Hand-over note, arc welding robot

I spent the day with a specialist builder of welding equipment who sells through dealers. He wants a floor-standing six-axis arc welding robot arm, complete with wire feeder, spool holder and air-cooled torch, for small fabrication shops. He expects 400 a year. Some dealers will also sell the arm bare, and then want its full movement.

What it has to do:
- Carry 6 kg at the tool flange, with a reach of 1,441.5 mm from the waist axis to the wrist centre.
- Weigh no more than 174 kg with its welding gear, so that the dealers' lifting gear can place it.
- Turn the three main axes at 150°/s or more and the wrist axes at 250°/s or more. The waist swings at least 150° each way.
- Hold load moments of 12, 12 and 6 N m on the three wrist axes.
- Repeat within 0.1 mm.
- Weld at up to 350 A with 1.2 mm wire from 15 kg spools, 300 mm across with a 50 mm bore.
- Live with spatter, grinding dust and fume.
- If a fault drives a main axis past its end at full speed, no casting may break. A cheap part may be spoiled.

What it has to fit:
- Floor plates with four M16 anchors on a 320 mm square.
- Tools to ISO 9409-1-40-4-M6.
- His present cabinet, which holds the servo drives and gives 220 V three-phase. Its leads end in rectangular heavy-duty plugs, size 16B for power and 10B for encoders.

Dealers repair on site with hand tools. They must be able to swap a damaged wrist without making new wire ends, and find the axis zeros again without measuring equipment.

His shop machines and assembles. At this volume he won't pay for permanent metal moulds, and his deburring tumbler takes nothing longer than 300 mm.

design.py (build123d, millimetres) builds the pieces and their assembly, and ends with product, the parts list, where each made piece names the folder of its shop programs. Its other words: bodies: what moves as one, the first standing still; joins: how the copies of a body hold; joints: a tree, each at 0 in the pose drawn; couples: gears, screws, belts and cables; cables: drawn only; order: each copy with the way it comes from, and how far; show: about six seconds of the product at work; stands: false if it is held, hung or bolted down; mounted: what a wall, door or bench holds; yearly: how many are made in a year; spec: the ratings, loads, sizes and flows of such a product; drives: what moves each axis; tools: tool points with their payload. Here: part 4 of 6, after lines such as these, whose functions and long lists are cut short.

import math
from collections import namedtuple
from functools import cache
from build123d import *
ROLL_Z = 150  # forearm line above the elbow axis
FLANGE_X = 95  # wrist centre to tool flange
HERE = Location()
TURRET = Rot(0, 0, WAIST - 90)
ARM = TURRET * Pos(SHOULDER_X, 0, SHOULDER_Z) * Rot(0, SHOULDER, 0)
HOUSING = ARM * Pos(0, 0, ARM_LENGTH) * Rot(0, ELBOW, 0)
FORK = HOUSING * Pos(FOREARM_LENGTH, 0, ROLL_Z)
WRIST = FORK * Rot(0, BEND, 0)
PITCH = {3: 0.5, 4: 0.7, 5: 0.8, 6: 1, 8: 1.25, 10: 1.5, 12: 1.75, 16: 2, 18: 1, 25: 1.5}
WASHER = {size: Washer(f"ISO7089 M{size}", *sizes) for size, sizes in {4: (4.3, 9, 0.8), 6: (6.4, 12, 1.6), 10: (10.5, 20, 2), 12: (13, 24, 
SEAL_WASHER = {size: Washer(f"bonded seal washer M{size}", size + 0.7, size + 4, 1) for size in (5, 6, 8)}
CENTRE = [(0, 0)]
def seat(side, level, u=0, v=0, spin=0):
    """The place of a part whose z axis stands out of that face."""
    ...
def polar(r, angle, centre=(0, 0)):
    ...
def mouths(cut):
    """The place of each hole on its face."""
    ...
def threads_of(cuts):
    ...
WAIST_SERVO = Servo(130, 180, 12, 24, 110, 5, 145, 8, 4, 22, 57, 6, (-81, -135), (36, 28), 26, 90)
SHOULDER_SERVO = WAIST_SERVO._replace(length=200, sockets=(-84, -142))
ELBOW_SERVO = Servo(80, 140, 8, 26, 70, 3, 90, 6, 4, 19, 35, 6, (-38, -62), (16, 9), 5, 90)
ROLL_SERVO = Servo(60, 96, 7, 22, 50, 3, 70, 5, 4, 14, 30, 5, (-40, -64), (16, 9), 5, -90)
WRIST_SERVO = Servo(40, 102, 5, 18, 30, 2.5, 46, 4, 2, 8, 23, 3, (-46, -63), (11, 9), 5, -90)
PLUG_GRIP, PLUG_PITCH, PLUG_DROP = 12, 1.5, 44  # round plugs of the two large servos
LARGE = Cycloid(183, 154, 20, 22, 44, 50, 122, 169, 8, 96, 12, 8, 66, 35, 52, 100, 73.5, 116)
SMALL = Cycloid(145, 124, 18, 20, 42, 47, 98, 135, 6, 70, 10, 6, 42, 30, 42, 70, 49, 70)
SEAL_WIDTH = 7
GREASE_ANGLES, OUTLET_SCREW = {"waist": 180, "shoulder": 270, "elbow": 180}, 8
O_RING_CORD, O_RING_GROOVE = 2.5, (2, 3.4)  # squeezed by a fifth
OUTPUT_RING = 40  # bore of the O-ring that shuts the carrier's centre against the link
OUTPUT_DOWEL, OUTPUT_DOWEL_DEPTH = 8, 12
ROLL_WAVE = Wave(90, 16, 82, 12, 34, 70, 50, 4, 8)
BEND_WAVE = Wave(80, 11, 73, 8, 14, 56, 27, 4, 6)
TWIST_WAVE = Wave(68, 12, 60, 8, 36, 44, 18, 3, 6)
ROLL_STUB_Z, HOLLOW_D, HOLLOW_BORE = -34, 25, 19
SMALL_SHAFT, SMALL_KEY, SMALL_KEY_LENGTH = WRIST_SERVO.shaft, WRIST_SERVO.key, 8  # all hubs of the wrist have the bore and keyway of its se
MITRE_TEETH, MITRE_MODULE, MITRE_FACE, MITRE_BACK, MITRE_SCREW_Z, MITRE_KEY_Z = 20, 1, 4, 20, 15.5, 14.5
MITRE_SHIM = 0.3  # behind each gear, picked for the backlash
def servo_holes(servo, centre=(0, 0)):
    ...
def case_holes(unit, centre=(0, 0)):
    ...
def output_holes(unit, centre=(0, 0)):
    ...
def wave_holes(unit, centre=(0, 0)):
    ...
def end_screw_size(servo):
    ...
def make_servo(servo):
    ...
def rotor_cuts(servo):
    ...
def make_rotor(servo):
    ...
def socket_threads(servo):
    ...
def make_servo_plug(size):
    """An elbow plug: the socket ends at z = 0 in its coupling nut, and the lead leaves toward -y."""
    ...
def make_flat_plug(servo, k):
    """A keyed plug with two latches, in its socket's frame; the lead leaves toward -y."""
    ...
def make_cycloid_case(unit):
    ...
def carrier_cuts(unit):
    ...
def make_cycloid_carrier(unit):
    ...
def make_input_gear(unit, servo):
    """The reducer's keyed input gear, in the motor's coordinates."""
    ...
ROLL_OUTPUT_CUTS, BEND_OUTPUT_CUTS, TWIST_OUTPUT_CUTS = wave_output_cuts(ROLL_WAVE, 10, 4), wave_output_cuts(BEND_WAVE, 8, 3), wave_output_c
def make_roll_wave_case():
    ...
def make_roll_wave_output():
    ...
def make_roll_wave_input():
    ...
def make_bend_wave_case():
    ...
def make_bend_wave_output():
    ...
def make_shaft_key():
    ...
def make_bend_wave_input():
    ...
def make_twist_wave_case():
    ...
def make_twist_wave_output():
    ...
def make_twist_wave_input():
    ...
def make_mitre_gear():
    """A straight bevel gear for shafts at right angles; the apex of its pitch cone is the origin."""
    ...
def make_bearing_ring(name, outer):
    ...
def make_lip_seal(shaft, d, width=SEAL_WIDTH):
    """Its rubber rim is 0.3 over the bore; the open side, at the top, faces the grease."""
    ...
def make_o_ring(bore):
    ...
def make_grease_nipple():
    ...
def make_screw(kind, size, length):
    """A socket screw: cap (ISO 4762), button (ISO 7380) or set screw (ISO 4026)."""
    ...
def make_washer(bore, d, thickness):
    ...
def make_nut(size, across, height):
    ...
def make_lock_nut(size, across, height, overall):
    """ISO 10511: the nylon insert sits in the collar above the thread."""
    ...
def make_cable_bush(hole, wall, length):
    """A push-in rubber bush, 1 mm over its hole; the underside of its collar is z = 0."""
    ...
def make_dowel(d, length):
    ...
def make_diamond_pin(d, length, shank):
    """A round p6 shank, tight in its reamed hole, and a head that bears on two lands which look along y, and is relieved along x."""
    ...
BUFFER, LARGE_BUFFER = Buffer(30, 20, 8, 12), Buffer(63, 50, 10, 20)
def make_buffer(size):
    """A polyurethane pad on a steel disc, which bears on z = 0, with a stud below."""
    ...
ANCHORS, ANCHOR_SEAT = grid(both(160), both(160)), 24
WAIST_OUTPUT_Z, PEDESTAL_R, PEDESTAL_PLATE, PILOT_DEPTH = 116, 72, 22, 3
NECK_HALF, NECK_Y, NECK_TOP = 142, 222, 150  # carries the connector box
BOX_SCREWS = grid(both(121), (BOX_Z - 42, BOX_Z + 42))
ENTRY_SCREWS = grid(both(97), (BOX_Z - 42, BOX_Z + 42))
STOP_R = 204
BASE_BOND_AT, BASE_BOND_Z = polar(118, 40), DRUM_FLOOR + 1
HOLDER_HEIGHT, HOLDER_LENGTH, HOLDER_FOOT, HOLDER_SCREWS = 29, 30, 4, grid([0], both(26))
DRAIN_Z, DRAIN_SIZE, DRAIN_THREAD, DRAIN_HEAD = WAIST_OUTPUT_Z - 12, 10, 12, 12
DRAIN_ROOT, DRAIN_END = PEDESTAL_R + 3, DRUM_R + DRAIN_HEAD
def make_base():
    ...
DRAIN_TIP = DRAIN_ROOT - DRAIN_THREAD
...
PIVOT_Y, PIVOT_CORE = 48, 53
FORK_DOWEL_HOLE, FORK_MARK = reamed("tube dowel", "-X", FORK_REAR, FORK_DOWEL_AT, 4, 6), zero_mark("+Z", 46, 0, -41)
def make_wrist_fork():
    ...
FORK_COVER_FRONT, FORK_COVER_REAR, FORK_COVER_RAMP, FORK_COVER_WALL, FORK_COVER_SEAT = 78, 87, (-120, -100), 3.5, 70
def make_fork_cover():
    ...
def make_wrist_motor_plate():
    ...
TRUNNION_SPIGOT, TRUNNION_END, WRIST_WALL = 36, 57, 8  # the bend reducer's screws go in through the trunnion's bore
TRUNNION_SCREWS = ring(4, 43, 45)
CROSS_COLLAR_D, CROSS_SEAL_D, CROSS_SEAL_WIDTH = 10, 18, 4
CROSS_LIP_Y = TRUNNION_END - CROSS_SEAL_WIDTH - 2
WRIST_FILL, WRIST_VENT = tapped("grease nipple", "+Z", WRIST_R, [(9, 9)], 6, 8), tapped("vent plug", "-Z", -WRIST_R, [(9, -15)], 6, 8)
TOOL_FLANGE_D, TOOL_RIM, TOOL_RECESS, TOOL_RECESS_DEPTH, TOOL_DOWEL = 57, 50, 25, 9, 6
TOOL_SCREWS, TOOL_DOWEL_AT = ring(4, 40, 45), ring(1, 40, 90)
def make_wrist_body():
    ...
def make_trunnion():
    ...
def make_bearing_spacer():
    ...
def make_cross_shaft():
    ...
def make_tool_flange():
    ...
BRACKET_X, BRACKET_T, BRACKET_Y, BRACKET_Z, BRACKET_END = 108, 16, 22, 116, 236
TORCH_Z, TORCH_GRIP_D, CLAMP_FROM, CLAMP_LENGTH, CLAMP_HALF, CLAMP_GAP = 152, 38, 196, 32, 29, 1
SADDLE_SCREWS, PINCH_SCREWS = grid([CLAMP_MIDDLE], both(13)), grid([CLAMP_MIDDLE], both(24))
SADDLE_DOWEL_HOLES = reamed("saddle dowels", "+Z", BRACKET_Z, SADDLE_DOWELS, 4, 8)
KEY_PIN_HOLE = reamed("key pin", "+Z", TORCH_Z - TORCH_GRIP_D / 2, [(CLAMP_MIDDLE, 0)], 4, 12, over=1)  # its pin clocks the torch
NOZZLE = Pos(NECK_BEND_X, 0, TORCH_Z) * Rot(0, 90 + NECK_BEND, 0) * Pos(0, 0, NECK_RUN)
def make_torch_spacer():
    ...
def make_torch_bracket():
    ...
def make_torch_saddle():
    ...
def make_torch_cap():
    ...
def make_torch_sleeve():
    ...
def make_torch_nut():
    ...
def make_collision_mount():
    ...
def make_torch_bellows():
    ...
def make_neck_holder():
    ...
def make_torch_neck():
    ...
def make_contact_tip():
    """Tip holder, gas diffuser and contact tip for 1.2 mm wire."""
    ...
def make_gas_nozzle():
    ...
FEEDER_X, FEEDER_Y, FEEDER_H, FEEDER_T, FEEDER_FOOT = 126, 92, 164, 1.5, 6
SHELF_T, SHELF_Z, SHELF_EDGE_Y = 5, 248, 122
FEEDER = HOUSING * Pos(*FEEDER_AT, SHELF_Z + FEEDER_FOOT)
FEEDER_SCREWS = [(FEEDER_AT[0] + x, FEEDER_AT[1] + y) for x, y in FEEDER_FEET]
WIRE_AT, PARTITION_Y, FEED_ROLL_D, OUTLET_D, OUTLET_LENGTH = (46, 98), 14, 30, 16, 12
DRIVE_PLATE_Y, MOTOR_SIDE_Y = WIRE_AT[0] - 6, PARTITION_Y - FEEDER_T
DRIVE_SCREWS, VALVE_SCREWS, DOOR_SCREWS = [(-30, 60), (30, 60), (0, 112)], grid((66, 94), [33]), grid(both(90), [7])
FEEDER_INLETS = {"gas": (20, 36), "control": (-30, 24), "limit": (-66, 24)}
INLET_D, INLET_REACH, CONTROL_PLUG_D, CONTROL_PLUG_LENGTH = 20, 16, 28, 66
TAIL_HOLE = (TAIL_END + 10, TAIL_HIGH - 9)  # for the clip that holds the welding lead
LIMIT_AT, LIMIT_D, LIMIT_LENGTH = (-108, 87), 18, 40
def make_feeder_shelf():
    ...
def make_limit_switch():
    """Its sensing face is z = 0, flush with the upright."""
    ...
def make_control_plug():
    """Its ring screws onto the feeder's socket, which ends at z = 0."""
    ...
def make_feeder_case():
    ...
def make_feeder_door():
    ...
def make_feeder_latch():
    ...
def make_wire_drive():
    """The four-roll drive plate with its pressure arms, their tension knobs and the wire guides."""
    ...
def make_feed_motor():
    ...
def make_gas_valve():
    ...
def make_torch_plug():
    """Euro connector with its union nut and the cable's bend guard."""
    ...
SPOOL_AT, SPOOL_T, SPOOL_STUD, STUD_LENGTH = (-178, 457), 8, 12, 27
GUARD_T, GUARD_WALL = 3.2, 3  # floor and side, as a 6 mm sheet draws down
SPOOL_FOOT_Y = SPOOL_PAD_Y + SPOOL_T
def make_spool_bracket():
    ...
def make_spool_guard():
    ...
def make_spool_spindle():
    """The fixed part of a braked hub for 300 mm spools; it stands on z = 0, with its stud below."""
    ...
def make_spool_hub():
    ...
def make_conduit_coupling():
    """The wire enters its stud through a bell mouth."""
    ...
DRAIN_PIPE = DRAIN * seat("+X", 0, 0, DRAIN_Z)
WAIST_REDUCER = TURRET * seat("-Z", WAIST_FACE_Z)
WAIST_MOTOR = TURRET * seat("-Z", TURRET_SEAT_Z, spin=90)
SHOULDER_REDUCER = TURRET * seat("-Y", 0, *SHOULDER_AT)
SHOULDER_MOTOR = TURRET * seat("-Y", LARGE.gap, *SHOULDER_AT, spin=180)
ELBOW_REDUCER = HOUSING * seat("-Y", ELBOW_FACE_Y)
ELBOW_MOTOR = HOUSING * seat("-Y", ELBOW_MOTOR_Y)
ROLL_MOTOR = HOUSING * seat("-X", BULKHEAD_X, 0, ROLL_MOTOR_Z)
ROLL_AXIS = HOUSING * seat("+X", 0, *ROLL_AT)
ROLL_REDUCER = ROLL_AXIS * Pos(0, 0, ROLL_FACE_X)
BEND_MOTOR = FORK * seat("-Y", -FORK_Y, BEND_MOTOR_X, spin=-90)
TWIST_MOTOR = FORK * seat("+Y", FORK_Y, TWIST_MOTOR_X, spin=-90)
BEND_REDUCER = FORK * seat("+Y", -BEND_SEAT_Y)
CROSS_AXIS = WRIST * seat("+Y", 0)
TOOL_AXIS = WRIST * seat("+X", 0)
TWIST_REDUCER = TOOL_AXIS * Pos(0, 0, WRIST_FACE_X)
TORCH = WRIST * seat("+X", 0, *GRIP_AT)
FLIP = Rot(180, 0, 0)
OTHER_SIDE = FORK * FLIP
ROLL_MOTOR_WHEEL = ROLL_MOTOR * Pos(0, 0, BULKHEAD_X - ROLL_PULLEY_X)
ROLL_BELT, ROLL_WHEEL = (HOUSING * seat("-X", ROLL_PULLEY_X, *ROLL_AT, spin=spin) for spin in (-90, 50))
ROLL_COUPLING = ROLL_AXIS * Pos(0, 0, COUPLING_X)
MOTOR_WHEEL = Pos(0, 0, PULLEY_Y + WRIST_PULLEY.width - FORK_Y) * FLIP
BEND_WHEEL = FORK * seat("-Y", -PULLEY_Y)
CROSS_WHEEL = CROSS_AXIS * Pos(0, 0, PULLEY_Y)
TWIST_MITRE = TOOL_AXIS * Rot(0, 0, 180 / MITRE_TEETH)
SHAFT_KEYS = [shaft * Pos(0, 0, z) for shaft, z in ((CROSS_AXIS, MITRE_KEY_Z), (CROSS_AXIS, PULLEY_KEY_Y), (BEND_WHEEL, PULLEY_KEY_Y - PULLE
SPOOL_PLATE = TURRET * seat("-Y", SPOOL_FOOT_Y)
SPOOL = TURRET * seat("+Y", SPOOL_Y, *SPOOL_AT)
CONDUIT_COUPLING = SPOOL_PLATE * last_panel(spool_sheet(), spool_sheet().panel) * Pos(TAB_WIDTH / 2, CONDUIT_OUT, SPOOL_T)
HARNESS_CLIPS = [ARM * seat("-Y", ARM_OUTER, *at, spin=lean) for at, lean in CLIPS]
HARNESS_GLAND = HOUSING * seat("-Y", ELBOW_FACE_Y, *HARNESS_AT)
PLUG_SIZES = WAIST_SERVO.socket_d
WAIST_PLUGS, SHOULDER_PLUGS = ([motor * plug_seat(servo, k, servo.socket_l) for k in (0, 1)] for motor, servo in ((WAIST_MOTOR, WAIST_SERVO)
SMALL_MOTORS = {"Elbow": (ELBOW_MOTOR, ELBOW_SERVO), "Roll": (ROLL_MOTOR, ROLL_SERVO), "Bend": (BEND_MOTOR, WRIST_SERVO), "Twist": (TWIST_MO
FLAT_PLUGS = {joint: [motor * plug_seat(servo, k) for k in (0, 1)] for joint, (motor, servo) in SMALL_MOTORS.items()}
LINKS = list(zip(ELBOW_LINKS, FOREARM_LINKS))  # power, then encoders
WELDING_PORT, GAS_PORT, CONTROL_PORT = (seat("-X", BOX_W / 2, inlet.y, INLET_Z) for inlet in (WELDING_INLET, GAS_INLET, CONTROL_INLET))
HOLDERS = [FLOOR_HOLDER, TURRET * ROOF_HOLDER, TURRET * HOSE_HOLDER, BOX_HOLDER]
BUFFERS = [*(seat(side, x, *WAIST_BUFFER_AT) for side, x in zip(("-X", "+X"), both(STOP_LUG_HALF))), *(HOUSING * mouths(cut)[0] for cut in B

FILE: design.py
BONDS = [seat("+Z", BASE_BOND_Z, *BASE_BOND_AT, spin=-70), ARM * seat("-Y", ARM_BOND_Y, *ARM_BOND_AT, spin=-110)]
EARTH_BAR = BOX * Pos(*EARTH_AT, EARTH_BAR_Z)
EARTH_LUGS = [place * Pos(0, 0, EARTH_WASHER_T) for place in BONDS]
TAIL_SCREW = HOUSING * seat("-Y", SHELF_EDGE_Y - SHELF_T, *TAIL_HOLE, spin=-52)
LIMIT_SWITCH = HOUSING * seat("+Y", ELBOW_FACE_Y - SHELF_T, *LIMIT_AT)
FEEDER_PORTS = {name: FEEDER * seat("-X", FEEDER_T - FEEDER_X - INLET_REACH, *at) for name, at in FEEDER_INLETS.items()}
TAIL_CLIP = TAIL_SCREW * Pos(CLIP_REACH, 0)


def station(frame, at, along, up=(0, 0, 1)):
    """A place on the middle line of a bundle, which runs along its z axis."""
    return frame * Plane(at, x_dir=Vector(up).cross(Vector(along)), z_dir=along).location


TIES = [station(ARM, (-116, -154, 562), (-0.76, 0.05, 0.6), (0, -1, 0)), station(ARM, (-247, -143, 657), (-0.75, 0.55, 0.6), (0, -1, 0)), station(HOUSING, (-288, 8, 70), (0.4, 1, 1), (0, -1, 0))]
BOARD = BOX * Pos(*BOARD_AT, BOARD_LIFT)

# ---------------------------------------------------------------- screws
Screws = namedtuple("Screws", "body kind size length places washer", defaults=[None])


def screws(body, kind, size, length, frame, side, level, at):
    return Screws(body, kind, size, length, [frame * seat(side, level, *point) for point in at])


def cap(body, size, length, *where):
    return screws(body, "ISO4762", size, length, *where)


def button(body, size, length, *where):
    return screws(body, "ISO7380", size, length, *where)


def on_washers(group, kinds=WASHER):
    washer = kinds[group.size]
    return group._replace(places=[place * Pos(0, 0, washer.t) for place in group.places], washer=washer)


def motor_screws(body, motor, servo, length):
    return cap(body, servo.screw, length, motor, "-Z", -servo.plate, servo_holes(servo))


def end_screw(body, motor, unit, servo, length):
    """Its washer keeps the grease out of the input gear's bore."""
    return on_washers(cap(body, end_screw_size(servo), length, motor, "+Z", unit.gear_end, CENTRE), SEAL_WASHER)


def outlet_screw(body, *where):
    """It is taken out while grease is pumped in."""
    return on_washers(cap(body, OUTLET_SCREW, 10, *where), SEAL_WASHER)


def set_screw(body, size, length, frame, shaft, level):
    """Its tip bears on the shaft, square to the key, and keeps the hub from sliding."""
    return screws(body, "ISO4026", size, length, frame, "+Y", shaft / 2 + length, [(0, level)])


def pulley_screw(body, pulley, frame):
    return set_screw(body, pulley.screw, 5, frame, pulley.bore, hub_middle(pulley))


def pinch_screw(size, length, frame, level):
    return cap("roll shaft", size, length, frame, "-Y", -PINCH_SEAT, pinch_at(HOLLOW_D, size, level))


def holder_screws(body, holder):
    return cap(body, 6, 14, holder, "+Z", HOLDER_FOOT, HOLDER_SCREWS)


def bond_screw(body, place):
    return cap(body, 6, 12, place, "+Z", EARTH_WASHER_T + LUG_T, CENTRE)


SCREWS = {
    "Waist output screw": cap("base", 12, 40, HERE, "-Z", WAIST_OUTPUT_Z - PEDESTAL_PLATE, output_holes(LARGE)),
    "Floor holder screw": holder_screws("base", HOLDERS[0]),
    "Base earth screw": bond_screw("base", BONDS[0]),
    "Waist outlet screw": outlet_screw("base", DRAIN_PIPE, "+Z", DRAIN_END, CENTRE),
    "Box screw": cap("base", 5, 16, HERE, "+Y", BOX_FLANGE_Y, BOX_SCREWS),
    "Box holder screw": holder_screws("base", BOX_HOLDER),
    "Socket screw": cap("base", 4, 12, BOX, "-Z", -4, SOCKET_HOLES),
    "Post screw": cap("base", 3, 6, BOX, "-Z", -BOX_T, BOARD_POSTS),
    "Board screw": cap("base", 3, 5, BOARD, "+Z", BOARD_T, BOARD_HOLES),
    "Lid screw": cap("base", 4, 8, BOX, "-Z", -BOX_T, LID_SCREWS),
    "Entry plate screw": cap("base", 5, 12, HERE, "+Y", NECK_Y + ENTRY_T, ENTRY_SCREWS),
    "Entry frame screw": cap("base", 5, 22, HERE, "+Y", NECK_Y + ENTRY_T + FRAME_DEPTH, FRAME_SCREWS),
    "Earth screw": cap("base", 6, 22, BOX, "-Z", 0, EARTH_STUDS),
    "Waist case screw": cap("turret", 8, 35, WAIST_REDUCER, "+Z", LARGE.flange, case_holes(LARGE)),
    "Gear housing screw": cap("turret", 8, 25, TURRET, "-Z", TURRET_SEAT_Z - GEAR_FLANGE_T, GEAR_SCREWS),
    "Waist motor screw": motor_screws("turret", WAIST_MOTOR, WAIST_SERVO, 25),
    "Roof holder screw": holder_screws("turret", HOLDERS[1]),
    "Hose holder screw": holder_screws("turret", HOLDERS[2]),
    "Waist gear screw": end_screw("waist rotor", WAIST_MOTOR, LARGE, WAIST_SERVO, 55),
    "Shoulder case screw": cap("turret", 8, 35, SHOULDER_REDUCER, "+Z", LARGE.flange, case_holes(LARGE)),
    "Shoulder motor screw": motor_screws("turret", SHOULDER_MOTOR, SHOULDER_SERVO, 25),
    "Shoulder gear screw": end_screw("shoulder rotor", SHOULDER_MOTOR, LARGE, SHOULDER_SERVO, 55),
    "Spool bracket screw": button("turret", 6, 20, TURRET, "+Y", SPOOL_FOOT_Y, SPOOL_SCREWS),
    "Blanking plug": screws("turret", "ISO4026", 10, 8, TURRET, "+Y", CHEEK_Y - 1, [ACCESSORY_AT]),
    "Shoulder output screw": on_washers(cap("arm", 12, 45, ARM, "-Y", HUB_Y - HUB_PLATE, output_holes(LARGE))),
    "Elbow output screw": on_washers(cap("arm", 10, 35, ARM, "-Y", HEAD_Y - HEAD_PLATE, output_holes(SMALL, ELBOW_AT))),
    "Shoulder outlet screw": outlet_screw("arm", ARM, "-Y", HUB_Y - HUB_PLATE, CENTRE),
    "Elbow outlet screw": outlet_screw("arm", ARM, "-Y", HEAD_Y - HEAD_PLATE, [ELBOW_AT]),
    "Clip screw": cap("arm", 5, 10, ARM, "-Y", ARM_OUTER - CLIP_TAB, CLIP_SCREWS),
    "Clamp screw": cap("arm", 5, 10, ARM, "-Y", CLAMP_Y - CLAMP_T, CLAMP_SCREWS),
    "Arm earth screw": bond_screw("arm", BONDS[1]),
    "Elbow case screw": cap("elbow", 6, 30, ELBOW_REDUCER, "+Z", SMALL.flange, case_holes(SMALL)),
    "Elbow motor screw": motor_screws("elbow", ELBOW_MOTOR, ELBOW_SERVO, 16),
    "Elbow gear screw": end_screw("elbow rotor", ELBOW_MOTOR, SMALL, ELBOW_SERVO, 45),
    "Stop block screw": cap("elbow", 6, 30, HOUSING, "-Y", BLOCK_SEAT_Y, BLOCK_SCREWS),
    "Roll motor screw": motor_screws("elbow", ROLL_MOTOR, ROLL_SERVO, 12),
    "Roll plate screw": on_washers(cap("elbow", 4, 12, HOUSING, "-X", BULKHEAD_X - ROLL_PLATE_T, ROLL_PLATE_SCREWS)),
    "Plug bracket screw": cap("elbow", 4, 10, HOUSING, "+Y", BULKHEAD_Y + LINK_PLATE_T, LINK_PLATE_SCREWS),
    "Roll case screw": cap("elbow", 3, 22, ROLL_REDUCER, "+Z", ROLL_WAVE.case, wave_holes(ROLL_WAVE)),
    "Nose cap screw": cap("elbow", 4, 22, HOUSING, "+X", CAP_END - 5, CAP_SCREWS),
    "Elbow cover screw": cap("elbow", 4, 16, HOUSING, "+Y", COVER_SEAT_Y, COVER_SCREWS),
    "Rear cover screw": cap("elbow", 4, 10, HOUSING, "-X", REAR_X - PLATE_T, REAR_SCREWS),
    "Hatch screw": cap("elbow", 4, 10, HOUSING, "-Z", HATCH_Z - PLATE_T, HATCH_SCREWS),
    "Shelf screw": button("elbow", 6, 16, HOUSING, "-Y", ELBOW_FACE_Y - SHELF_T, SHELF_SCREWS),
    "Tail clip screw": button("elbow", 5, 16, TAIL_SCREW, "-Z", -SHELF_T, CENTRE),
    "Feeder screw": cap("elbow", 6, 14, HOUSING, "-Z", SHELF_Z - SHELF_T, FEEDER_SCREWS),
    "Feed drive screw": cap("elbow", 5, 35, FEEDER, "+Y", DRIVE_PLATE_Y, DRIVE_SCREWS),
    "Valve screw": cap("elbow", 3, 8, FEEDER, "+Y", PARTITION_Y, VALVE_SCREWS),
    "Door screw": button("elbow", 4, 8, FEEDER, "+Z", FEEDER_H, DOOR_SCREWS),
    "Roll motor pulley screw": pulley_screw("roll rotor", ROLL_MOTOR_PULLEY, ROLL_MOTOR_WHEEL),
    "Roll pulley screw": pinch_screw(ROLL_PULLEY.screw, 12, ROLL_WHEEL, hub_middle(ROLL_PULLEY)),
    "Rear coupling screw": pinch_screw(COUPLING_SCREW, 16, ROLL_COUPLING, COUPLING_HUBS[0]),
    "Front coupling screw": pinch_screw(COUPLING_SCREW, 16, ROLL_COUPLING, COUPLING_HUBS[1]),
    "Roll output screw": cap("forearm", 4, 16, ROLL_AXIS, "+Z", TUBE_REAR + TUBE_WEB, output_holes(ROLL_WAVE)),
    "Fork screw": on_washers(cap("forearm", 6, 22, FORK, "-X", FORK_REAR - TUBE_FLANGE_T, FORK_SCREWS)),
    "Bend motor screw": motor_screws("forearm", BEND_MOTOR, WRIST_SERVO, 10),
    "Twist motor screw": motor_screws("forearm", TWIST_MOTOR, WRIST_SERVO, 10),
    "Bend plate screw": on_washers(cap("forearm", 4, 12, OTHER_SIDE * Pos(BEND_MOTOR_X, 0), "+Y", FORK_Y + WRIST_PLATE_T, WRIST_PLATE_SLOTS)),
    "Twist plate screw": on_washers(cap("forearm", 4, 12, FORK * Pos(TWIST_MOTOR_X, 0), "+Y", FORK_Y + WRIST_PLATE_T, WRIST_PLATE_SLOTS)),
    "Bend case screw": cap("forearm", 3, 16, BEND_REDUCER, "-Z", -BEND_WAVE.case, wave_holes(BEND_WAVE)),
    "Left cover screw": cap("forearm", 4, 20, FORK, "+Y", FORK_COVER_SEAT, FORK_COVER_SCREWS),
    "Right cover screw": cap("forearm", 4, 20, OTHER_SIDE, "+Y", FORK_COVER_SEAT, FORK_COVER_SCREWS),
    "Bend motor pulley screw": pulley_screw("bend rotor", WRIST_PULLEY, BEND_MOTOR * MOTOR_WHEEL),
    "Bend pulley screw": pulley_screw("bend input", WRIST_PULLEY, BEND_WHEEL),
    "Twist motor pulley screw": pulley_screw("twist rotor", WRIST_PULLEY, TWIST_MOTOR * MOTOR_WHEEL),
    "Cross pulley screw": pulley_screw("cross shaft", WRIST_PULLEY, CROSS_WHEEL),
    "Cross mitre screw": set_screw("cross shaft", 3, 4, CROSS_AXIS, SMALL_SHAFT, MITRE_SCREW_Z),
    "Twist mitre screw": set_screw("twist input", 3, 4, TWIST_MITRE, SMALL_SHAFT, MITRE_SCREW_Z),
    "Bend output screw": cap("wrist", 4, 14, WRIST, "+Y", WRIST_WALL - WRIST_Y, output_holes(BEND_WAVE)),
    "Trunnion screw": cap("wrist", 3, 30, CROSS_AXIS, "+Z", TRUNNION_END, TRUNNION_SCREWS),
    "Twist case screw": cap("wrist", 3, 18, TWIST_REDUCER, "+Z", TWIST_WAVE.case, wave_holes(TWIST_WAVE)),
    "Flange screw": cap("tool", 3, 14, TOOL_AXIS, "+Z", FLANGE_X - TOOL_RECESS_DEPTH, output_holes(TWIST_WAVE)),
    "Tool screw": cap("tool", 6, 30, WRIST, "+X", BRACKET_X + BRACKET_T - 7, TOOL_SCREWS),
    "Saddle screw": cap("tool", 6, 25, WRIST, "-Z", BRACKET_Z - BRACKET_T, SADDLE_SCREWS),
    "Pinch screw": cap("tool", 5, 20, WRIST, "+Z", TORCH_Z + 11, PINCH_SCREWS)}

# Each dowel is pressed to the floor of its hole in one piece, and the next piece slips onto it.
Dowels = namedtuple("Dowels", "body host d length places shank", defaults=[None])  # only a diamond pin has a shank


def dowels(body, host, frame, cut, length):
    return Dowels(body, host + "-1", cut.d, length, [frame * place * Pos(0, 0, -cut.depth) for place in mouths(cut)])


def diamond_pin(body, host, frame, cut, length, centre=Location()):
    """Where a pilot or a round dowel centres a joint, a diamond pin clocks it, pressed in with its relief toward that centre"""
    pin = dowels(body, host, frame, cut, length)
    toward = (pin.places[0].inverse() * frame * centre).position
    return pin._replace(places=[pin.places[0] * Rot(0, 0, math.degrees(math.atan2(toward.Y, toward.X)))], shank=cut.depth)


def dowel_pair(name, body, host, frame, cut, length):
    first, second = (cut._replace(at=[at]) for at in cut.at)
    return {f"{name} dowel": dowels(body, host, frame, first, length), f"{name} diamond pin": diamond_pin(body, host, frame, second, length, mouths(first)[0])}


WAIST_CARRIER, SHOULDER_CARRIER, ELBOW_CARRIER = seat("-Z", WAIST_FACE_Z), ARM * seat("-Y", 0), ARM * seat("-Y", ELBOW_FACE_Y, *ELBOW_AT)
BEND_OUTPUT = WRIST * seat("+Y", -BEND_SEAT_Y)
DOWELS = {
    "Waist dowel": diamond_pin("base", "Waist reducer carrier", WAIST_CARRIER, carrier_cuts(LARGE)[1], 2 * OUTPUT_DOWEL_DEPTH),
    "Shoulder dowel": diamond_pin("arm", "Shoulder reducer carrier", SHOULDER_CARRIER, carrier_cuts(LARGE)[1], 2 * OUTPUT_DOWEL_DEPTH),
    "Elbow dowel": diamond_pin("arm", "Elbow reducer carrier", ELBOW_CARRIER, carrier_cuts(SMALL)[1], 2 * OUTPUT_DOWEL_DEPTH),
    **dowel_pair("Stop block", "elbow", "Elbow stop block", HOUSING, BLOCK_DOWEL_HOLES, 20),
    "Roll dowel": diamond_pin("forearm", "Roll reducer output", ROLL_REDUCER, ROLL_OUTPUT_CUTS[1], 16),
    "Fork dowel": diamond_pin("forearm", "Wrist fork", FORK, FORK_DOWEL_HOLE, 16),
    "Bend dowel": diamond_pin("wrist", "Bend reducer output", BEND_OUTPUT, BEND_OUTPUT_CUTS[1], 12),
    "Twist dowel": diamond_pin("tool", "Twist reducer output", TWIST_REDUCER, TWIST_OUTPUT_CUTS[1], 12),
    **dowel_pair("Saddle", "tool", "Torch bracket", WRIST, SADDLE_DOWEL_HOLES, 16),
    "Torch key pin": dowels("tool", "Torch saddle", WRIST, KEY_PIN_HOLE, 16)}

# Each nipple stands where a grease gun reaches it past the motor's plugs. The cycloidal reducers take lithium EP grease NLGI 00.
GREASE_FACES = {"waist": (TURRET, "+Z", TURRET_SEAT_Z, LARGE, (0, 0)), "shoulder": (TURRET, "+Y", LARGE.gap, LARGE, SHOULDER_AT), "elbow": (HOUSING, "+Y", ELBOW_MOTOR_Y, SMALL, (0, 0))}
GREASE_NIPPLES = [frame * seat(side, level, *polar(unit.grease, GREASE_ANGLES[joint], at)) for joint, (frame, side, level, unit, at) in GREASE_FACES.items()] + [WRIST * mouths(WRIST_FILL)[0]]
GREASE_PLUGS = [WRIST * mouths(WRIST_VENT)[0], ROLL_AXIS * mouths(CAP_PORT)[0] * Pos(0, 0, -0.5)]
OUTPUT_FACES = [seat("+Z", WAIST_OUTPUT_Z), ARM * seat("+Y", HUB_Y), ARM * seat("+Y", HEAD_Y, *ELBOW_AT)]


@cache
def shared(make, *sizes):
    return make(*sizes)


def fitted(name):
    group = SCREWS[name]
    return [place * shared(make_screw, group.kind, group.size, group.length) for place in group.places]


def washers(name):
    washer = SCREWS[name].washer
    return [place * Pos(0, 0, -washer.t) * shared(make_washer, *washer[1:]) for place in SCREWS[name].places]


def pinned(name):
    pins = DOWELS[name]
    pin = shared(make_diamond_pin, pins.d, pins.length, pins.shank) if pins.shank else shared(make_dowel, pins.d, pins.length)
    return [place * pin for place in pins.places]


def flat_plugs(k, *joints):
    return [FLAT_PLUGS[joint][k] * shared(make_flat_plug, SMALL_MOTORS[joints[0]][1], k) for joint in joints]


def seal_place(motor, servo):
    return motor * Pos(0, 0, servo.pilot_h + 2)


if __name__ == "__main__":
    assembly = Compound(children=[
        HERE * make_base(),  # Base-1
        *[Pos(x, y, ANCHOR_SEAT) * shared(make_washer, 17, 30, 3) for x, y in ANCHORS],  # Anchor washer
        *[Pos(x, y, ANCHOR_SEAT + 3) * shared(make_screw, "ISO4762", 16, ANCHOR_SEAT + 3) for x, y in ANCHORS],  # Anchor screw
        *[place * shared(make_buffer, BUFFER) for place in BUFFERS],  # Buffer
        *[TURRET * place * shared(make_buffer, LARGE_BUFFER) for place in SHOULDER_BUFFERS],  # Shoulder buffer
        *[place * shared(make_sleeve_holder) for place in HOLDERS],  # Sleeve holder
        DRAIN_PIPE * make_drain_pipe(),  # Drain pipe-1
        seat("-Y", NECK_Y + ENTRY_T) * make_entry_plate(),  # Entry plate-1
        Pos(0, NECK_Y + ENTRY_T) * make_entry_frame(),  # Entry frame-1
        BOX * make_connector_box(),  # Connector box-1
        seat("+X", -BOX_W / 2) * make_box_side(),  # Box side-1
        seat("+X", BOX_W / 2 - BOX_PLATE_T) * make_inlet_plate(),  # Inlet plate-1
        seat("-Y", BOX_FLANGE_Y) * make_box_flange(),  # Box flange-1
        seat("-Y", NECK_Y + GASKET_T) * make_box_gasket(),  # Box gasket-1
        BOX * Pos(POWER_SOCKET.at) * make_heavy_socket(POWER_SOCKET),  # Power socket-1
        BOX * Pos(ENCODER_SOCKET.at) * make_heavy_socket(ENCODER_SOCKET),  # Encoder socket-1
        *[BOX * Pos(x, y, BOX_T) * shared(make_lock_nut, 4, 7, 3.2, 5) for x, y in SOCKET_HOLES],  # Socket nut
        WELDING_PORT * make_welding_inlet(),  # Welding inlet-1
        WELDING_PORT * make_front_shell(),  # Inlet front shell-1
        WELDING_PORT * make_rear_shell(),  # Inlet rear shell-1
        WELDING_PORT * Pos(0, 0, BOX_PLATE_T + SHELL_WEB) * make_inlet_nut(WELDING_INLET.d),  # Welding inlet nut-1
        GAS_PORT * make_inlet(GAS_INLET.d),  # Gas inlet-1
        GAS_PORT * Pos(0, 0, BOX_PLATE_T) * make_inlet_nut(GAS_INLET.d),  # Gas inlet nut-1
        CONTROL_PORT * make_inlet(CONTROL_INLET.d),  # Feeder control inlet-1
        CONTROL_PORT * Pos(0, 0, BOX_PLATE_T) * make_inlet_nut(CONTROL_INLET.d),  # Feeder control inlet nut-1
        *[place * shared(make_washer, 6.4, 11, EARTH_WASHER_T) for place in (*(BOX * Pos(*at, BOX_T) for at in EARTH_STUDS), *BONDS)],  # Earth washer
        *[BOX * Pos(*at, BOX_T + EARTH_WASHER_T) * shared(make_nut, 6, 10, EARTH_NUT_T) for at in EARTH_STUDS],  # Earth nut
        EARTH_BAR * make_earth_bar(),  # Earth bar-1
        *[place * shared(make_earth_lug) for place in EARTH_LUGS],  # Earth lug
        *[BOX * Pos(*at, EARTH_BAR_Z + EARTH_BAR_SECTION[1]) * shared(make_nut, 6, 10, 3) for at in EARTH_STUDS],  # Lug nut
        *[BOX * Pos(*at, BOX_T) * shared(make_clinch_nut, LID_NUT) for at in LID_SCREWS],  # Lid nut
        *[BOX_HOLDER * seat("-Z", -BOX_T, *at) * shared(make_clinch_nut, HOLDER_NUT) for at in HOLDER_SCREWS],  # Holder nut
        Pos((BOX_W - BOX_PLATE_T) / 2, 0, INLET_PLATE_TOP) * make_edge_trim(),  # Edge trim-1
        BOX * Pos(0, 0, -BOX_T) * make_battery_lid(),  # Battery lid-1
        *[BOX * Pos(at) * shared(make_nut, 3, 5.5, BOARD_LIFT) for at in BOARD_POSTS],  # Board post
        BOARD * make_battery_board(),  # Battery board-1

        WAIST_REDUCER * shared(make_cycloid_case, LARGE),  # Waist reducer case-1
        WAIST_CARRIER * shared(make_cycloid_carrier, LARGE),  # Waist reducer carrier-1
        WAIST_MOTOR * make_input_gear(LARGE, WAIST_SERVO),  # Waist input gear-1
        WAIST_REDUCER * Pos(0, 0, -LARGE.back / 2) * make_o_ring(LARGE.pilot - 2 * O_RING_GROOVE[0]),  # Waist O-ring-1
        seal_place(WAIST_MOTOR, WAIST_SERVO) * make_lip_seal(LARGE.hub, LARGE.seal),  # Waist shaft seal-1
        TURRET * make_gear_housing(),  # Gear housing-1
        TURRET * make_turret(),  # Turret-1
        TURRET * Pos(STOP_R, 0, STOP_PIN_Z) * make_stop_pin(),  # Stop pin-1
        TURRET * Pos(*DUCT_HOLE, DUCT_TOP + 2) * make_cable_bush(DUCT_HOLE_D, 2.5, 12),  # Duct bush-1
        TURRET * seat("-X", DUCT_REAR + 0.5, *LOOP_HOLE) * make_cable_bush(LOOP_HOLE_D, 2, 10),  # Loop bush-1
        WAIST_MOTOR * make_servo(WAIST_SERVO),  # Waist motor-1
        WAIST_MOTOR * shared(make_rotor, WAIST_SERVO),  # Waist rotor-1
        SHOULDER_REDUCER * shared(make_cycloid_case, LARGE),  # Shoulder reducer case-1
        SHOULDER_CARRIER * shared(make_cycloid_carrier, LARGE),  # Shoulder reducer carrier-1
        SHOULDER_MOTOR * make_input_gear(LARGE, SHOULDER_SERVO),  # Shoulder input gear-1
        SHOULDER_REDUCER * Pos(0, 0, -LARGE.back / 2) * make_o_ring(LARGE.pilot - 2 * O_RING_GROOVE[0]),  # Shoulder O-ring-1
        seal_place(SHOULDER_MOTOR, SHOULDER_SERVO) * make_lip_seal(LARGE.hub, LARGE.seal),  # Shoulder shaft seal-1
        SHOULDER_MOTOR * make_servo(SHOULDER_SERVO),  # Shoulder motor-1
        SHOULDER_MOTOR * shared(make_rotor, SHOULDER_SERVO),  # Shoulder rotor-1
        *[place * shared(make_servo_plug, PLUG_SIZES[0]) for place in (WAIST_PLUGS[0], SHOULDER_PLUGS[0])],  # Power plug
        *[place * shared(make_servo_plug, PLUG_SIZES[1]) for place in (WAIST_PLUGS[1], SHOULDER_PLUGS[1])],  # Encoder plug
        *flat_plugs(0, "Elbow", "Roll"),  # Flat power plug
        *flat_plugs(0, "Bend", "Twist"),  # Wrist power plug
        *flat_plugs(1, *SMALL_MOTORS),  # Flat encoder plug
        *[face * Pos(0, 0, O_RING_CORD / 2 - O_RING_GROOVE[0]) * shared(make_o_ring, OUTPUT_RING) for face in OUTPUT_FACES],  # Output O-ring
        *[place * shared(make_grease_nipple) for place in GREASE_NIPPLES],  # Grease nipple
        *[place * shared(make_screw, "ISO4026", 6, 6) for place in GREASE_PLUGS],  # Grease plug
        SPOOL_PLATE * make_spool_bracket(),  # Spool bracket-1
        SPOOL * make_spool_guard(),  # Spool guard-1
        SPOOL * Pos(0, 0, GUARD_T) * make_spool_spindle(),  # Spool spindle-1
        SPOOL * Pos(0, 0, GUARD_T) * make_spool_hub(),  # Spool hub-1
        SPOOL * seat("-Z", -SPOOL_T) * shared(make_lock_nut, 12, 18, 10.8, 14.4),  # Spool nut-1
        CONDUIT_COUPLING * make_conduit_coupling(),  # Conduit coupling-1
        CONDUIT_COUPLING * seat("-Z", -SPOOL_T) * shared(make_lock_nut, 12, 18, 10.8, 14.4),  # Conduit nut-1
        ARM * make_lower_arm(),  # Lower arm-1
        *[ARM * seat("+Y", CLAMP_Y - CLAMP_HEIGHT, CLAMP_X, z) * shared(make_hose_clamp) for z in CLAMP_LEVELS],  # Hose clamp
        *[ARM * seat("+Y", CLAMP_Y - CLAMP_HEIGHT, CLAMP_X, z) * shared(make_hose_insert) for z in CLAMP_LEVELS],  # Hose insert
        *[place * shared(make_harness_clip) for place in HARNESS_CLIPS],  # Harness clip
        TAIL_CLIP * shared(make_harness_clip),  # Tail clip-1
        TAIL_SCREW * Pos(0, 0, CLIP_TAB) * make_lock_nut(5, 8, 4.7, 6.2),  # Tail clip nut-1
        *[place * shared(make_cable_tie) for place in TIES],  # Cable tie
        ELBOW_REDUCER * shared(make_cycloid_case, SMALL),  # Elbow reducer case-1
        ELBOW_CARRIER * shared(make_cycloid_carrier, SMALL),  # Elbow reducer carrier-1
        ELBOW_MOTOR * make_input_gear(SMALL, ELBOW_SERVO),  # Elbow input gear-1
        ELBOW_REDUCER * Pos(0, 0, -SMALL.back / 2) * make_o_ring(SMALL.pilot - 2 * O_RING_GROOVE[0]),  # Elbow O-ring-1
        seal_place(ELBOW_MOTOR, ELBOW_SERVO) * make_lip_seal(SMALL.hub, SMALL.seal),  # Elbow shaft seal-1
        HOUSING * make_elbow_housing(),  # Elbow housing-1
        HOUSING * make_elbow_stop_block(),  # Elbow stop block-1
        ELBOW_MOTOR * make_servo(ELBOW_SERVO),  # Elbow motor-1
        ELBOW_MOTOR * shared(make_rotor, ELBOW_SERVO),  # Elbow rotor-1
        HOUSING * make_elbow_cover(),  # Elbow cover-1
        HOUSING * seat("+X", REAR_X - PLATE_T) * make_rear_cover(),  # Rear cover-1
        HOUSING * Pos(0, 0, HATCH_Z - PLATE_T) * make_nose_hatch(),  # Nose hatch-1
        HARNESS_GLAND * make_harness_gland(),  # Harness gland-1
        ROLL_MOTOR * make_servo(ROLL_SERVO),  # Roll motor-1
        ROLL_MOTOR * shared(make_rotor, ROLL_SERVO),  # Roll rotor-1
        HOUSING * seat("+X", BULKHEAD_X - ROLL_PLATE_T, 0, ROLL_MOTOR_Z) * make_roll_motor_plate(),  # Roll motor plate-1
        ROLL_MOTOR_WHEEL * make_pulley(ROLL_MOTOR_PULLEY),  # Roll motor pulley-1
        ROLL_WHEEL * make_pulley(ROLL_PULLEY, BULKHEAD_X - ROLL_PULLEY_X),  # Roll pulley-1
        ROLL_BELT * make_belt(ROLL_PULLEY, ROLL_MOTOR_PULLEY, ROLL_Z - ROLL_MOTOR_Z, 9),  # Roll belt-1
        ROLL_AXIS * make_drive_shaft(),  # Drive shaft-1
        ROLL_AXIS * make_shaft_shield(),  # Shaft shield-1
        ROLL_COUPLING * make_roll_coupling(),  # Roll coupling-1
        ROLL_AXIS * Pos(0, 0, BULKHEAD_X) * shared(make_bearing_ring, "6805", True),  # Shaft bearing outer ring-1
        ROLL_AXIS * Pos(0, 0, BULKHEAD_X) * shared(make_bearing_ring, "6805", False),  # Shaft bearing inner ring-1
        ROLL_REDUCER * make_roll_wave_case(),  # Roll reducer case-1
        ROLL_REDUCER * make_roll_wave_output(),  # Roll reducer output-1
        ROLL_REDUCER * make_roll_wave_input(),  # Roll wave generator-1
        ROLL_AXIS * Pos(0, 0, NOSE_BEARING_X) * shared(make_bearing_ring, "6815", True),  # Forearm bearing outer ring-1
        ROLL_AXIS * Pos(0, 0, NOSE_BEARING_X) * shared(make_bearing_ring, "6815", False),  # Forearm bearing inner ring-1
        ROLL_AXIS * make_nose_cap(),  # Nose cap-1
        ROLL_AXIS * Pos(0, 0, CAP_END) * FLIP * make_lip_seal(SEAL_TRACK_D + 2 * WEAR_WALL, NOSE_BEARING.d),  # Forearm seal-1
        ROLL_AXIS * make_forearm_tube(),  # Forearm tube-1
        ROLL_AXIS * Pos(0, 0, CAP_END + 1) * make_wear_sleeve(),  # Wear sleeve-1
        ROLL_AXIS * make_guide_tube(),  # Guide tube-1
        ROLL_AXIS * Pos(0, 0, SHAFT_REAR) * shared(make_bearing_ring, "6702", True),  # Guide bearing outer ring-1
        ROLL_AXIS * Pos(0, 0, SHAFT_REAR) * shared(make_bearing_ring, "6702", False),  # Guide bearing inner ring-1
        ROLL_AXIS * Pos(0, 0, GUIDE_REAR) * make_guide_bush(),  # Guide bush-1
        HOUSING * seat("+Y", BULKHEAD_Y) * make_plug_bracket(),  # Plug bracket-1
        ROLL_AXIS * Pos(0, 0, CRADLE_X - CRADLE_T) * make_plug_cradle(),  # Plug cradle-1
        *[place * shared(make_link_socket, LINK_WIDTHS[0]) for place in LINKS[0]],  # Power link socket
        *[place * shared(make_link_plug, LINK_WIDTHS[0]) for place in LINKS[0]],  # Power link plug
        *[place * shared(make_link_socket, LINK_WIDTHS[1]) for place in LINKS[1]],  # Encoder link socket
        *[place * shared(make_link_plug, LINK_WIDTHS[1]) for place in LINKS[1]],  # Encoder link plug
        FORK * make_wrist_fork(),  # Wrist fork-1
        *[place * shared(make_fork_cover) for place in (FORK, OTHER_SIDE)],  # Fork cover
        BEND_MOTOR * make_servo(WRIST_SERVO),  # Bend motor-1
        BEND_MOTOR * shared(make_rotor, WRIST_SERVO),  # Bend rotor-1
        TWIST_MOTOR * make_servo(WRIST_SERVO),  # Twist motor-1
        TWIST_MOTOR * shared(make_rotor, WRIST_SERVO),  # Twist rotor-1
        *[motor * Rot(0, 0, 90) * shared(make_wrist_motor_plate) for motor in (BEND_MOTOR, TWIST_MOTOR)],  # Wrist motor plate
        *[place * shared(make_pulley, WRIST_PULLEY) for place in (BEND_MOTOR * MOTOR_WHEEL, TWIST_MOTOR * MOTOR_WHEEL, CROSS_WHEEL)],  # Wrist pulley
        BEND_WHEEL * shared(make_pulley, WRIST_PULLEY),  # Bend pulley-1
        BEND_WHEEL * make_belt(WRIST_PULLEY, WRIST_PULLEY, -BEND_MOTOR_X, 6),  # Bend belt-1
        FORK * seat("+Y", PULLEY_Y) * make_belt(WRIST_PULLEY, WRIST_PULLEY, -TWIST_MOTOR_X, 6),  # Twist belt-1
        BEND_REDUCER * make_bend_wave_case(),  # Bend reducer case-1
        BEND_OUTPUT * make_bend_wave_output(),  # Bend reducer output-1
        BEND_REDUCER * make_bend_wave_input(),  # Bend wave generator-1
        CROSS_AXIS * Pos(0, 0, PIVOT_Y) * shared(make_bearing_ring, "6810", True),  # Pivot bearing outer ring-1
        CROSS_AXIS * Pos(0, 0, PIVOT_Y) * shared(make_bearing_ring, "6810", False),  # Pivot bearing inner ring-1
        WRIST * make_wrist_body(),  # Wrist body-1
        CROSS_AXIS * make_trunnion(),  # Trunnion-1
        CROSS_AXIS * Pos(0, 0, TRUNNION_END) * FLIP * make_lip_seal(CROSS_COLLAR_D, CROSS_SEAL_D, CROSS_SEAL_WIDTH),  # Cross shaft seal-1
        *[CROSS_AXIS * Pos(0, 0, y) * shared(make_bearing_ring, "688", True) for y in (MITRE_BACK, CROSS_LIP_Y - CROSS_BEARING.width)],  # Cross bearing outer ring
        *[CROSS_AXIS * Pos(0, 0, y) * shared(make_bearing_ring, "688", False) for y in (MITRE_BACK, CROSS_LIP_Y - CROSS_BEARING.width)],  # Cross bearing inner ring
        CROSS_AXIS * make_bearing_spacer(),  # Bearing spacer-1
        CROSS_AXIS * make_cross_shaft(),  # Cross shaft-1
        *[place * shared(make_mitre_gear) for place in (CROSS_AXIS, TWIST_MITRE)],  # Mitre gear
        *[place * Pos(0, 0, MITRE_BACK - MITRE_SHIM) * shared(make_washer, SMALL_SHAFT + 0.1, 10, MITRE_SHIM) for place in (CROSS_AXIS, TWIST_MITRE)],  # Mitre shim
        *[place * shared(make_shaft_key) for place in SHAFT_KEYS],  # Shaft key
        TWIST_REDUCER * make_twist_wave_case(),  # Twist reducer case-1
        TWIST_REDUCER * make_twist_wave_output(),  # Twist reducer output-1
        TWIST_MITRE * Pos(0, 0, WRIST_FACE_X) * make_twist_wave_input(),  # Twist wave generator-1
        TOOL_AXIS * make_tool_flange(),  # Tool flange-1
        TOOL_AXIS * Pos(*TOOL_DOWEL_AT[0], FLANGE_X - 6) * make_dowel(TOOL_DOWEL, 26),  # Tool dowel-1
        TOOL_AXIS * make_torch_spacer(),  # Torch spacer-1
        WRIST * make_torch_bracket(),  # Torch bracket-1
        WRIST * make_torch_saddle(),  # Torch saddle-1
        WRIST * make_torch_cap(),  # Torch cap-1
        TORCH * make_torch_sleeve(),  # Torch sleeve-1
        TORCH * make_torch_nut(),  # Torch nut-1
        TORCH * make_collision_mount(),  # Collision mount-1
        TORCH * make_torch_bellows(),  # Torch bellows-1
        TORCH * make_neck_holder(),  # Neck holder-1
        WRIST * make_torch_neck(),  # Torch neck-1
        WRIST * NOZZLE * make_contact_tip(),  # Contact tip-1
        WRIST * NOZZLE * make_gas_nozzle(),  # Gas nozzle-1
        HOUSING * Pos(0, 0, SHELF_Z - SHELF_T) * make_feeder_shelf(),  # Feeder shelf-1
        FEEDER * make_feeder_case(),  # Feeder case-1
        FEEDER * make_feeder_door(),  # Feeder door-1
        FEEDER * make_feeder_latch(),  # Feeder latch-1
        FEEDER * make_wire_drive(),  # Wire drive-1
        FEEDER * make_feed_motor(),  # Feed motor-1
        FEEDER * make_gas_valve(),  # Gas valve-1
        FEEDER * seat("+X", FEEDER_X, *WIRE_AT) * make_torch_plug(),  # Torch plug-1
        FEEDER_PORTS["control"] * make_control_plug(),  # Control plug-1
        LIMIT_SWITCH * make_limit_switch(),  # Elbow limit switch-1
        LIMIT_SWITCH * Pos(0, 0, SHELF_T) * make_inlet_nut(LIMIT_D),  # Limit switch nut-1
        *pinned("Waist dowel"),  # Waist dowel
        *pinned("Shoulder dowel"),  # Shoulder dowel
        *pinned("Elbow dowel"),  # Elbow dowel
        *pinned("Stop block dowel"),  # Stop block dowel
        *pinned("Stop block diamond pin"),  # Stop block diamond pin
        *pinned("Roll dowel"),  # Roll dowel
        *pinned("Fork dowel"),  # Fork dowel
        *pinned("Bend dowel"),  # Bend dowel
        *pinned("Twist dowel"),  # Twist dowel
        *pinned("Saddle dowel"),  # Saddle dowel
        *pinned("Saddle diamond pin"),  # Saddle diamond pin
        *pinned("Torch key pin"),  # Torch key pin
        *fitted("Waist output screw"),  # Waist output screw
        *fitted("Floor holder screw"),  # Floor holder screw
        *fitted("Base earth screw"),  # Base earth screw
        *washers("Waist outlet screw"),  # Waist outlet washer
        *fitted("Waist outlet screw"),  # Waist outlet screw
        *fitted("Box screw"),  # Box screw
        *fitted("Box holder screw"),  # Box holder screw
        *fitted("Socket screw"),  # Socket screw
        *fitted("Post screw"),  # Post screw
        *fitted("Board screw"),  # Board screw
        *fitted("Lid screw"),  # Lid screw
        *fitted("Entry plate screw"),  # Entry plate screw
        *fitted("Entry frame screw"),  # Entry frame screw
        *fitted("Earth screw"),  # Earth screw
        *fitted("Waist case screw"),  # Waist case screw
        *fitted("Gear housing screw"),  # Gear housing screw
        *fitted("Waist motor screw"),  # Waist motor screw
        *fitted("Roof holder screw"),  # Roof holder screw
        *fitted("Hose holder screw"),  # Hose holder screw
        *washers("Waist gear screw"),  # Waist gear washer
        *fitted("Waist gear screw"),  # Waist gear screw
        *fitted("Shoulder case screw"),  # Shoulder case screw
        *fitted("Shoulder motor screw"),  # Shoulder motor screw
        *washers("Shoulder gear screw"),  # Shoulder gear washer
        *fitted("Shoulder gear screw"),  # Shoulder gear screw
        *fitted("Spool bracket screw"),  # Spool bracket screw
        *fitted("Blanking plug"),  # Blanking plug
        *washers("Shoulder output screw"),  # Shoulder output washer
        *fitted("Shoulder output screw"),  # Shoulder output screw
        *washers("Elbow output screw"),  # Elbow output washer
        *fitted("Elbow output screw"),  # Elbow output screw
        *washers("Shoulder outlet screw"),  # Shoulder outlet washer
        *fitted("Shoulder outlet screw"),  # Shoulder outlet screw
        *washers("Elbow outlet screw"),  # Elbow outlet washer
        *fitted("Elbow outlet screw"),  # Elbow outlet screw
        *fitted("Clip screw"),  # Clip screw
        *fitted("Clamp screw"),  # Clamp screw
        *fitted("Arm earth screw"),  # Arm earth screw
        *fitted("Elbow case screw"),  # Elbow case screw
        *fitted("Elbow motor screw"),  # Elbow motor screw
        *washers("Elbow gear screw"),  # Elbow gear washer
        *fitted("Elbow gear screw"),  # Elbow gear screw
        *fitted("Stop block screw"),  # Stop block screw
        *fitted("Roll motor screw"),  # Roll motor screw
        *washers("Roll plate screw"),  # Roll plate washer
        *fitted("Roll plate screw"),  # Roll plate screw
        *fitted("Plug bracket screw"),  # Plug bracket screw
        *fitted("Roll case screw"),  # Roll case screw
        *fitted("Nose cap screw"),  # Nose cap screw
        *fitted("Elbow cover screw"),  # Elbow cover screw
        *fitted("Rear cover screw"),  # Rear cover screw
        *fitted("Hatch screw"),  # Hatch screw
        *fitted("Shelf screw"),  # Shelf screw
        *fitted("Tail clip screw"),  # Tail clip screw
        *fitted("Feeder screw"),  # Feeder screw
        *fitted("Feed drive screw"),  # Feed drive screw
        *fitted("Valve screw"),  # Valve screw
        *fitted("Door screw"),  # Door screw
        *fitted("Roll motor pulley screw"),  # Roll motor pulley screw
        *fitted("Roll pulley screw"),  # Roll pulley screw
        *fitted("Rear coupling screw"),  # Rear coupling screw
        *fitted("Front coupling screw"),  # Front coupling screw
        *fitted("Roll output screw"),  # Roll output screw
        *washers("Fork screw"),  # Fork washer
        *fitted("Fork screw"),  # Fork screw
        *fitted("Bend motor screw"),  # Bend motor screw
        *fitted("Twist motor screw"),  # Twist motor screw
        *washers("Bend plate screw"),  # Bend plate washer
        *fitted("Bend plate screw"),  # Bend plate screw
        *washers("Twist plate screw"),  # Twist plate washer
        *fitted("Twist plate screw"),  # Twist plate screw
        *fitted("Bend case screw"),  # Bend case screw
        *fitted("Left cover screw"),  # Left cover screw
        *fitted("Right cover screw"),  # Right cover screw
        *fitted("Bend motor pulley screw"),  # Bend motor pulley screw
        *fitted("Bend pulley screw"),  # Bend pulley screw
        *fitted("Twist motor pulley screw"),  # Twist motor pulley screw
        *fitted("Cross pulley screw"),  # Cross pulley screw
        *fitted("Cross mitre screw"),  # Cross mitre screw
        *fitted("Twist mitre screw"),  # Twist mitre screw
        *fitted("Bend output screw"),  # Bend output screw
        *fitted("Trunnion screw"),  # Trunnion screw
        *fitted("Twist case screw"),  # Twist case screw
        *fitted("Flange screw"),  # Flange screw
        *fitted("Tool screw"),  # Tool screw
        *fitted("Saddle screw"),  # Saddle screw
        *fitted("Pinch screw"),  # Pinch screw
    ])


# ---------------------------------------------------------------- the product
YELLOW = "#f2cc05 paint"
LARGE_REDUCER = "two-stage cycloidal reducer size 60N, 102:1, 600 N m"
SMALL_REDUCER = "two-stage cycloidal reducer size 20E, 121:1, 167 N m"
ROLL_UNIT = "strain wave reducer size 20, hollow shaft, 50:1, 25 N m"
BEND_UNIT = "strain wave reducer size 17, flat, input shaft, 100:1, 16 N m"
TWIST_UNIT = "strain wave reducer size 14, input shaft, 50:1, 7 N m"
WRIST_MOTOR_NAME = "AC servo motor 40 frame, 220 V 100 W 0.32 N m, 24 V brake, 17-bit absolute encoder"
ROLL_MOTOR_NAME = "AC servo motor 60 frame, 220 V 200 W 0.64 N m, 24 V brake, 17-bit absolute encoder"
WRIST_PULLEY_NAME = "timing pulley HTD 3M, 25 teeth, two flanges, bore 8 with keyway"
SPOOL_HUB = "wire spool hub 50 mm with drag brake"
FEEDER_UNIT = "four-roll robot wire feeder 24 V 80 W with gas valve and Euro connector"
TORCH_UNIT = "air-cooled robot MIG torch 350 A with collision switch"


def thread(male, d, pitch, start, end):
    return [{"male": male, "d": d, "pitch": pitch, "from": [0, 0, start], "to": [0, 0, end]}]


def made(folder, material, finish, **more):
    return {"folder": folder, "material": material, "finish": finish, **more}


def washer_name(screw):
    return screw.replace("screw", "washer")


def bought(name, finish, **more):
    return {"bought": name, "finish": finish, **more}


# The A356 castings are solution-treated and aged (T6) at the foundry, before they are machined.
# The cap screws are grade 12.9, all screws are set with thread locker, and the covers are bedded on face sealant; locker and sealant are left out
PIECES = {
    "Base": made("base", "ductile iron", YELLOW),
    "Anchor washer": bought("ISO7089 M16", "blackened steel"),
    "Anchor screw": bought("floor anchor screw M16, drawn down to the floor", "blackened steel"),
    "Buffer": bought("polyurethane stop buffer 30 x 20 with stud M8", "black rubber", grams=38, material="TPU", threads=thread(True, BUFFER.stud, PITCH[BUFFER.stud], 0, -BUFFER.thread)),
    "Shoulder buffer": bought("cellular polyurethane stop buffer 63 x 50 with stud M10, 350 J", "black rubber", grams=150, material="TPU",
                              threads=thread(True, LARGE_BUFFER.stud, PITCH[LARGE_BUFFER.stud], 0, -LARGE_BUFFER.thread)),
    "Sleeve holder": bought("hinged holder with strain relief for a 38 mm cable sleeve", "black plastic", grams=32, material="PA6-GF30"),
    "Drain pipe": bought(f"grease extension pipe {DRAIN_END - DRAIN_TIP} long, M10 male, M8 female", "zinc steel", grams=55,
                         threads=thread(True, DRAIN_SIZE, PITCH[DRAIN_SIZE], DRAIN_TIP, DRAIN_ROOT + 3) + thread(False, OUTLET_SCREW, PITCH[OUTLET_SCREW], DRAIN_END - DRAIN_HEAD + 2, DRAIN_END)),
    "Entry plate": made("entry_plate", "mild steel S235", "zinc steel"),
    "Entry frame": bought("split cable entry frame size 24, ten places, with rubber inserts", "black plastic", grams=130, material="PA6-GF30"),
    "Connector box": made("connector_box", "steel DC01", YELLOW),
    "Box side": made("box_side", "steel DC01", YELLOW),
    "Inlet plate": made("inlet_plate", "steel DC01", YELLOW),
    "Box flange": made("box_flange", "steel DC01", YELLOW),
    "Box gasket": made("box_gasket", "rubber EPDM", "black rubber"),
    "Power socket": bought("heavy-duty bulkhead connector size 16B with gasket, modular: 6 poles 830 V 40 A, 20 poles 500 V 16 A, 8 poles 250 V 10 A, earth", "grey paint", grams=330),
    "Encoder socket": bought("heavy-duty bulkhead connector size 10B with gasket, 42 poles, 250 V 10 A", "grey paint", grams=250),
    "Socket nut": bought("ISO10511 M4", "zinc steel"),
    "Welding inlet": bought("core of a welding current panel socket 70-95, 400 A", "brass", grams=115, threads=thread(True, WELDING_INLET.d, 1, 0, INLET_LENGTH)),
    "Inlet front shell": bought("front insulating shell of a welding current panel socket 70-95", "black plastic", grams=40, material="PA6-GF30 V0"),
    "Inlet rear shell": bought("rear insulating shell of a welding current panel socket 70-95", "black plastic", grams=23, material="PA6-GF30 V0"),
    "Welding inlet nut": bought(f"lock nut M{WELDING_INLET.d}x1", "brass", grams=7, threads=thread(False, WELDING_INLET.d, 1, 0, 4)),
    "Gas inlet": bought("gas bulkhead coupling 6 mm", "brass", grams=30, threads=thread(True, GAS_INLET.d, 1, 0, INLET_LENGTH)),
    "Gas inlet nut": bought(f"lock nut M{GAS_INLET.d}x1", "brass", grams=3, threads=thread(False, GAS_INLET.d, 1, 0, 4)),
    "Feeder control inlet": bought("panel socket 10 poles, 48 V 10 A", "steel", grams=45, threads=thread(True, CONTROL_INLET.d, 1, 0, INLET_LENGTH)),
    "Feeder control inlet nut": bought(f"lock nut M{CONTROL_INLET.d}x1", "brass", grams=4, threads=thread(False, CONTROL_INLET.d, 1, 0, 4)),
    "Earth washer": bought("toothed lock washer DIN 6798 A6.4", "zinc steel"),
    "Earth nut": bought("ISO4032 M6", "zinc steel"),
    "Earth bar": bought("earth terminal bar, 9 ways for 10 mm2, with two M6 fixing holes", "brass", grams=60),
    "Earth lug": bought("ring terminal M6 for 6 mm2", "copper"),
    "Lug nut": bought("ISO4035 M6", "zinc steel"),
    "Lid nut": bought("CLINCH M4", "zinc steel"),
    "Holder nut": bought("CLINCH M6", "zinc steel"),
    "Edge trim": bought("push-on edge trim for 3 mm sheet", "black rubber", material="rubber EPDM"),
    "Battery lid": made("battery_lid", "steel DC01", YELLOW),
    "Board post": bought("hexagon spacer M3 x 8, tapped through", "brass", grams=1.2, threads=thread(False, 3, PITCH[3], 0, BOARD_LIFT)),
    "Battery board": made("battery_board", "FR4", "green"),
    "Waist reducer case": bought(LARGE_REDUCER, "steel", grams=3900),
    "Waist reducer carrier": bought(LARGE_REDUCER, "steel", grams=5000, threads=threads_of(carrier_cuts(LARGE))),
    "Waist input gear": bought(LARGE_REDUCER, "steel", grams=420),
    "Waist O-ring": bought(f"ORING {LARGE.pilot - 2 * O_RING_GROOVE[0]}x{O_RING_CORD}", "black rubber", material="rubber NBR"),
    "Waist shaft seal": bought(f"radial shaft seal {LARGE.hub} x {LARGE.seal} x {SEAL_WIDTH}", "black rubber", grams=12, material="rubber FKM"),
    "Gear housing": made("gear_housing", "aluminium 6061-T6", "aluminium"),
    "Turret": made("turret", "ductile iron", YELLOW, threads=threads_of(TURRET_CUTS[-1:])),
    "Stop pin": made("stop_pin", "alloy steel 42CrMo4", YELLOW, threads=thread(True, STOP_PIN_SIZE, PITCH[STOP_PIN_SIZE], STOP_PIN_NECK, STOP_PIN_NECK + STOP_PIN_THREAD)),
    "Duct bush": bought(f"split push-in cable bush for a {DUCT_HOLE_D} hole", "black rubber", material="rubber NBR"),
    "Loop bush": bought(f"split push-in cable bush for a {LOOP_HOLE_D} hole", "black rubber", material="rubber NBR"),
    "Waist motor": bought("AC servo motor 130 frame, 220 V 1.5 kW 6 N m, 24 V brake, 17-bit absolute encoder", "black paint", grams=6600, threads=socket_threads(WAIST_SERVO)),
    "Waist rotor": bought("AC servo motor 130 frame, 220 V 1.5 kW 6 N m, 24 V brake, 17-bit absolute encoder", "steel", grams=2200, threads=threads_of(rotor_cuts(WAIST_SERVO))),
    "Shoulder reducer case": bought(LARGE_REDUCER, "steel", grams=3900),
    "Shoulder reducer carrier": bought(LARGE_REDUCER, "steel", grams=5000, threads=threads_of(carrier_cuts(LARGE))),
    "Shoulder input gear": bought(LARGE_REDUCER, "steel", grams=420),
    "Shoulder O-ring": bought(f"ORING {LARGE.pilot - 2 * O_RING_GROOVE[0]}x{O_RING_CORD}", "black rubber", material="rubber NBR"),
    "Shoulder shaft seal": bought(f"radial shaft seal {LARGE.hub} x {LARGE.seal} x {SEAL_WIDTH}", "black rubber", grams=12, material="rubber FKM"),
    "Shoulder motor": bought("AC servo motor 130 frame, 220 V 2 kW 7.7 N m, 24 V brake, 17-bit absolute encoder", "black paint", grams=7500, threads=socket_threads(SHOULDER_SERVO)),
    "Shoulder rotor": bought("AC servo motor 130 frame, 220 V 2 kW 7.7 N m, 24 V brake, 17-bit absolute encoder", "steel", grams=2600, threads=threads_of(rotor_cuts(SHOULDER_SERVO))),

    "Power plug": bought("circular elbow plug M36x1.5, 4 poles 46 A and 2 poles 13 A", "#34452c paint", grams=120, threads=thread(False, PLUG_SIZES[0], PLUG_PITCH, -PLUG_GRIP, 0)),
    "Encoder plug": bought("circular elbow plug M28x1.5, 7 poles, 5 A", "#34452c paint", grams=70, threads=thread(False, PLUG_SIZES[1], PLUG_PITCH, -PLUG_GRIP, 0)),
    "Flat power plug": bought("flat keyed servo plug with latches, 6 poles 16 A", "black plastic", grams=5, material="PA6"),
    "Wrist power plug": bought("flat keyed servo plug with latches, 6 poles 5 A", "black plastic", grams=2, material="PA6"),
    "Flat encoder plug": bought("flat keyed encoder plug with latches, 7 poles 1 A", "black plastic", grams=1.5, material="PA6"),
    "Output O-ring": bought(f"ORING {OUTPUT_RING}x{O_RING_CORD}", "black rubber", material="rubber NBR"),
    "Grease nipple": bought("grease nipple DIN 71412 A M6", "zinc steel", grams=3, threads=thread(True, 6, PITCH[6], 0, -5.5)),
    "Grease plug": bought("ISO4026 M6x6", "blackened steel"),
    "Spool bracket": made("spool_bracket", "mild steel S235", "black paint"),
    "Spool guard": made("spool_guard", "PC", "clear"),
    "Spool spindle": bought(SPOOL_HUB, "steel", grams=620, threads=thread(True, SPOOL_STUD, PITCH[SPOOL_STUD], 0, -STUD_LENGTH)),
    "Spool hub": bought(SPOOL_HUB, "black plastic", grams=330, material="PA6-GF30"),
    "Spool nut": bought("ISO7040 M12", "zinc steel"),
    "Conduit coupling": bought("wire conduit quick coupling M12", "dark grey plastic", grams=70, threads=thread(True, 12, PITCH[12], 0, -STUD_LENGTH)),
    "Conduit nut": bought("ISO7040 M12", "zinc steel"),
    "Lower arm": made("lower_arm", "aluminium A356", YELLOW),
    "Hose clamp": made("hose_clamp", "stainless steel 304", "steel"),
    "Hose insert": bought("split rubber insert for three hoses", "black rubber", material="rubber NBR"),
    "Harness clip": bought("cushioned cable clip DIN 3016, 18 x 12", "zinc steel", grams=10),
    "Tail clip": bought("cushioned cable clip DIN 3016, 18 x 12", "zinc steel", grams=10),
    "Tail clip nut": bought("ISO7040 M5", "zinc steel"),
    "Cable tie": bought("cable tie 4.8 mm", "white plastic", grams=1, material="PA6"),
    "Elbow reducer case": bought(SMALL_REDUCER, "steel", grams=2100),
    "Elbow reducer carrier": bought(SMALL_REDUCER, "steel", grams=2600, threads=threads_of(carrier_cuts(SMALL))),
    "Elbow input gear": bought(SMALL_REDUCER, "steel", grams=200),
    "Elbow O-ring": bought(f"ORING {SMALL.pilot - 2 * O_RING_GROOVE[0]}x{O_RING_CORD}", "black rubber", material="rubber NBR"),
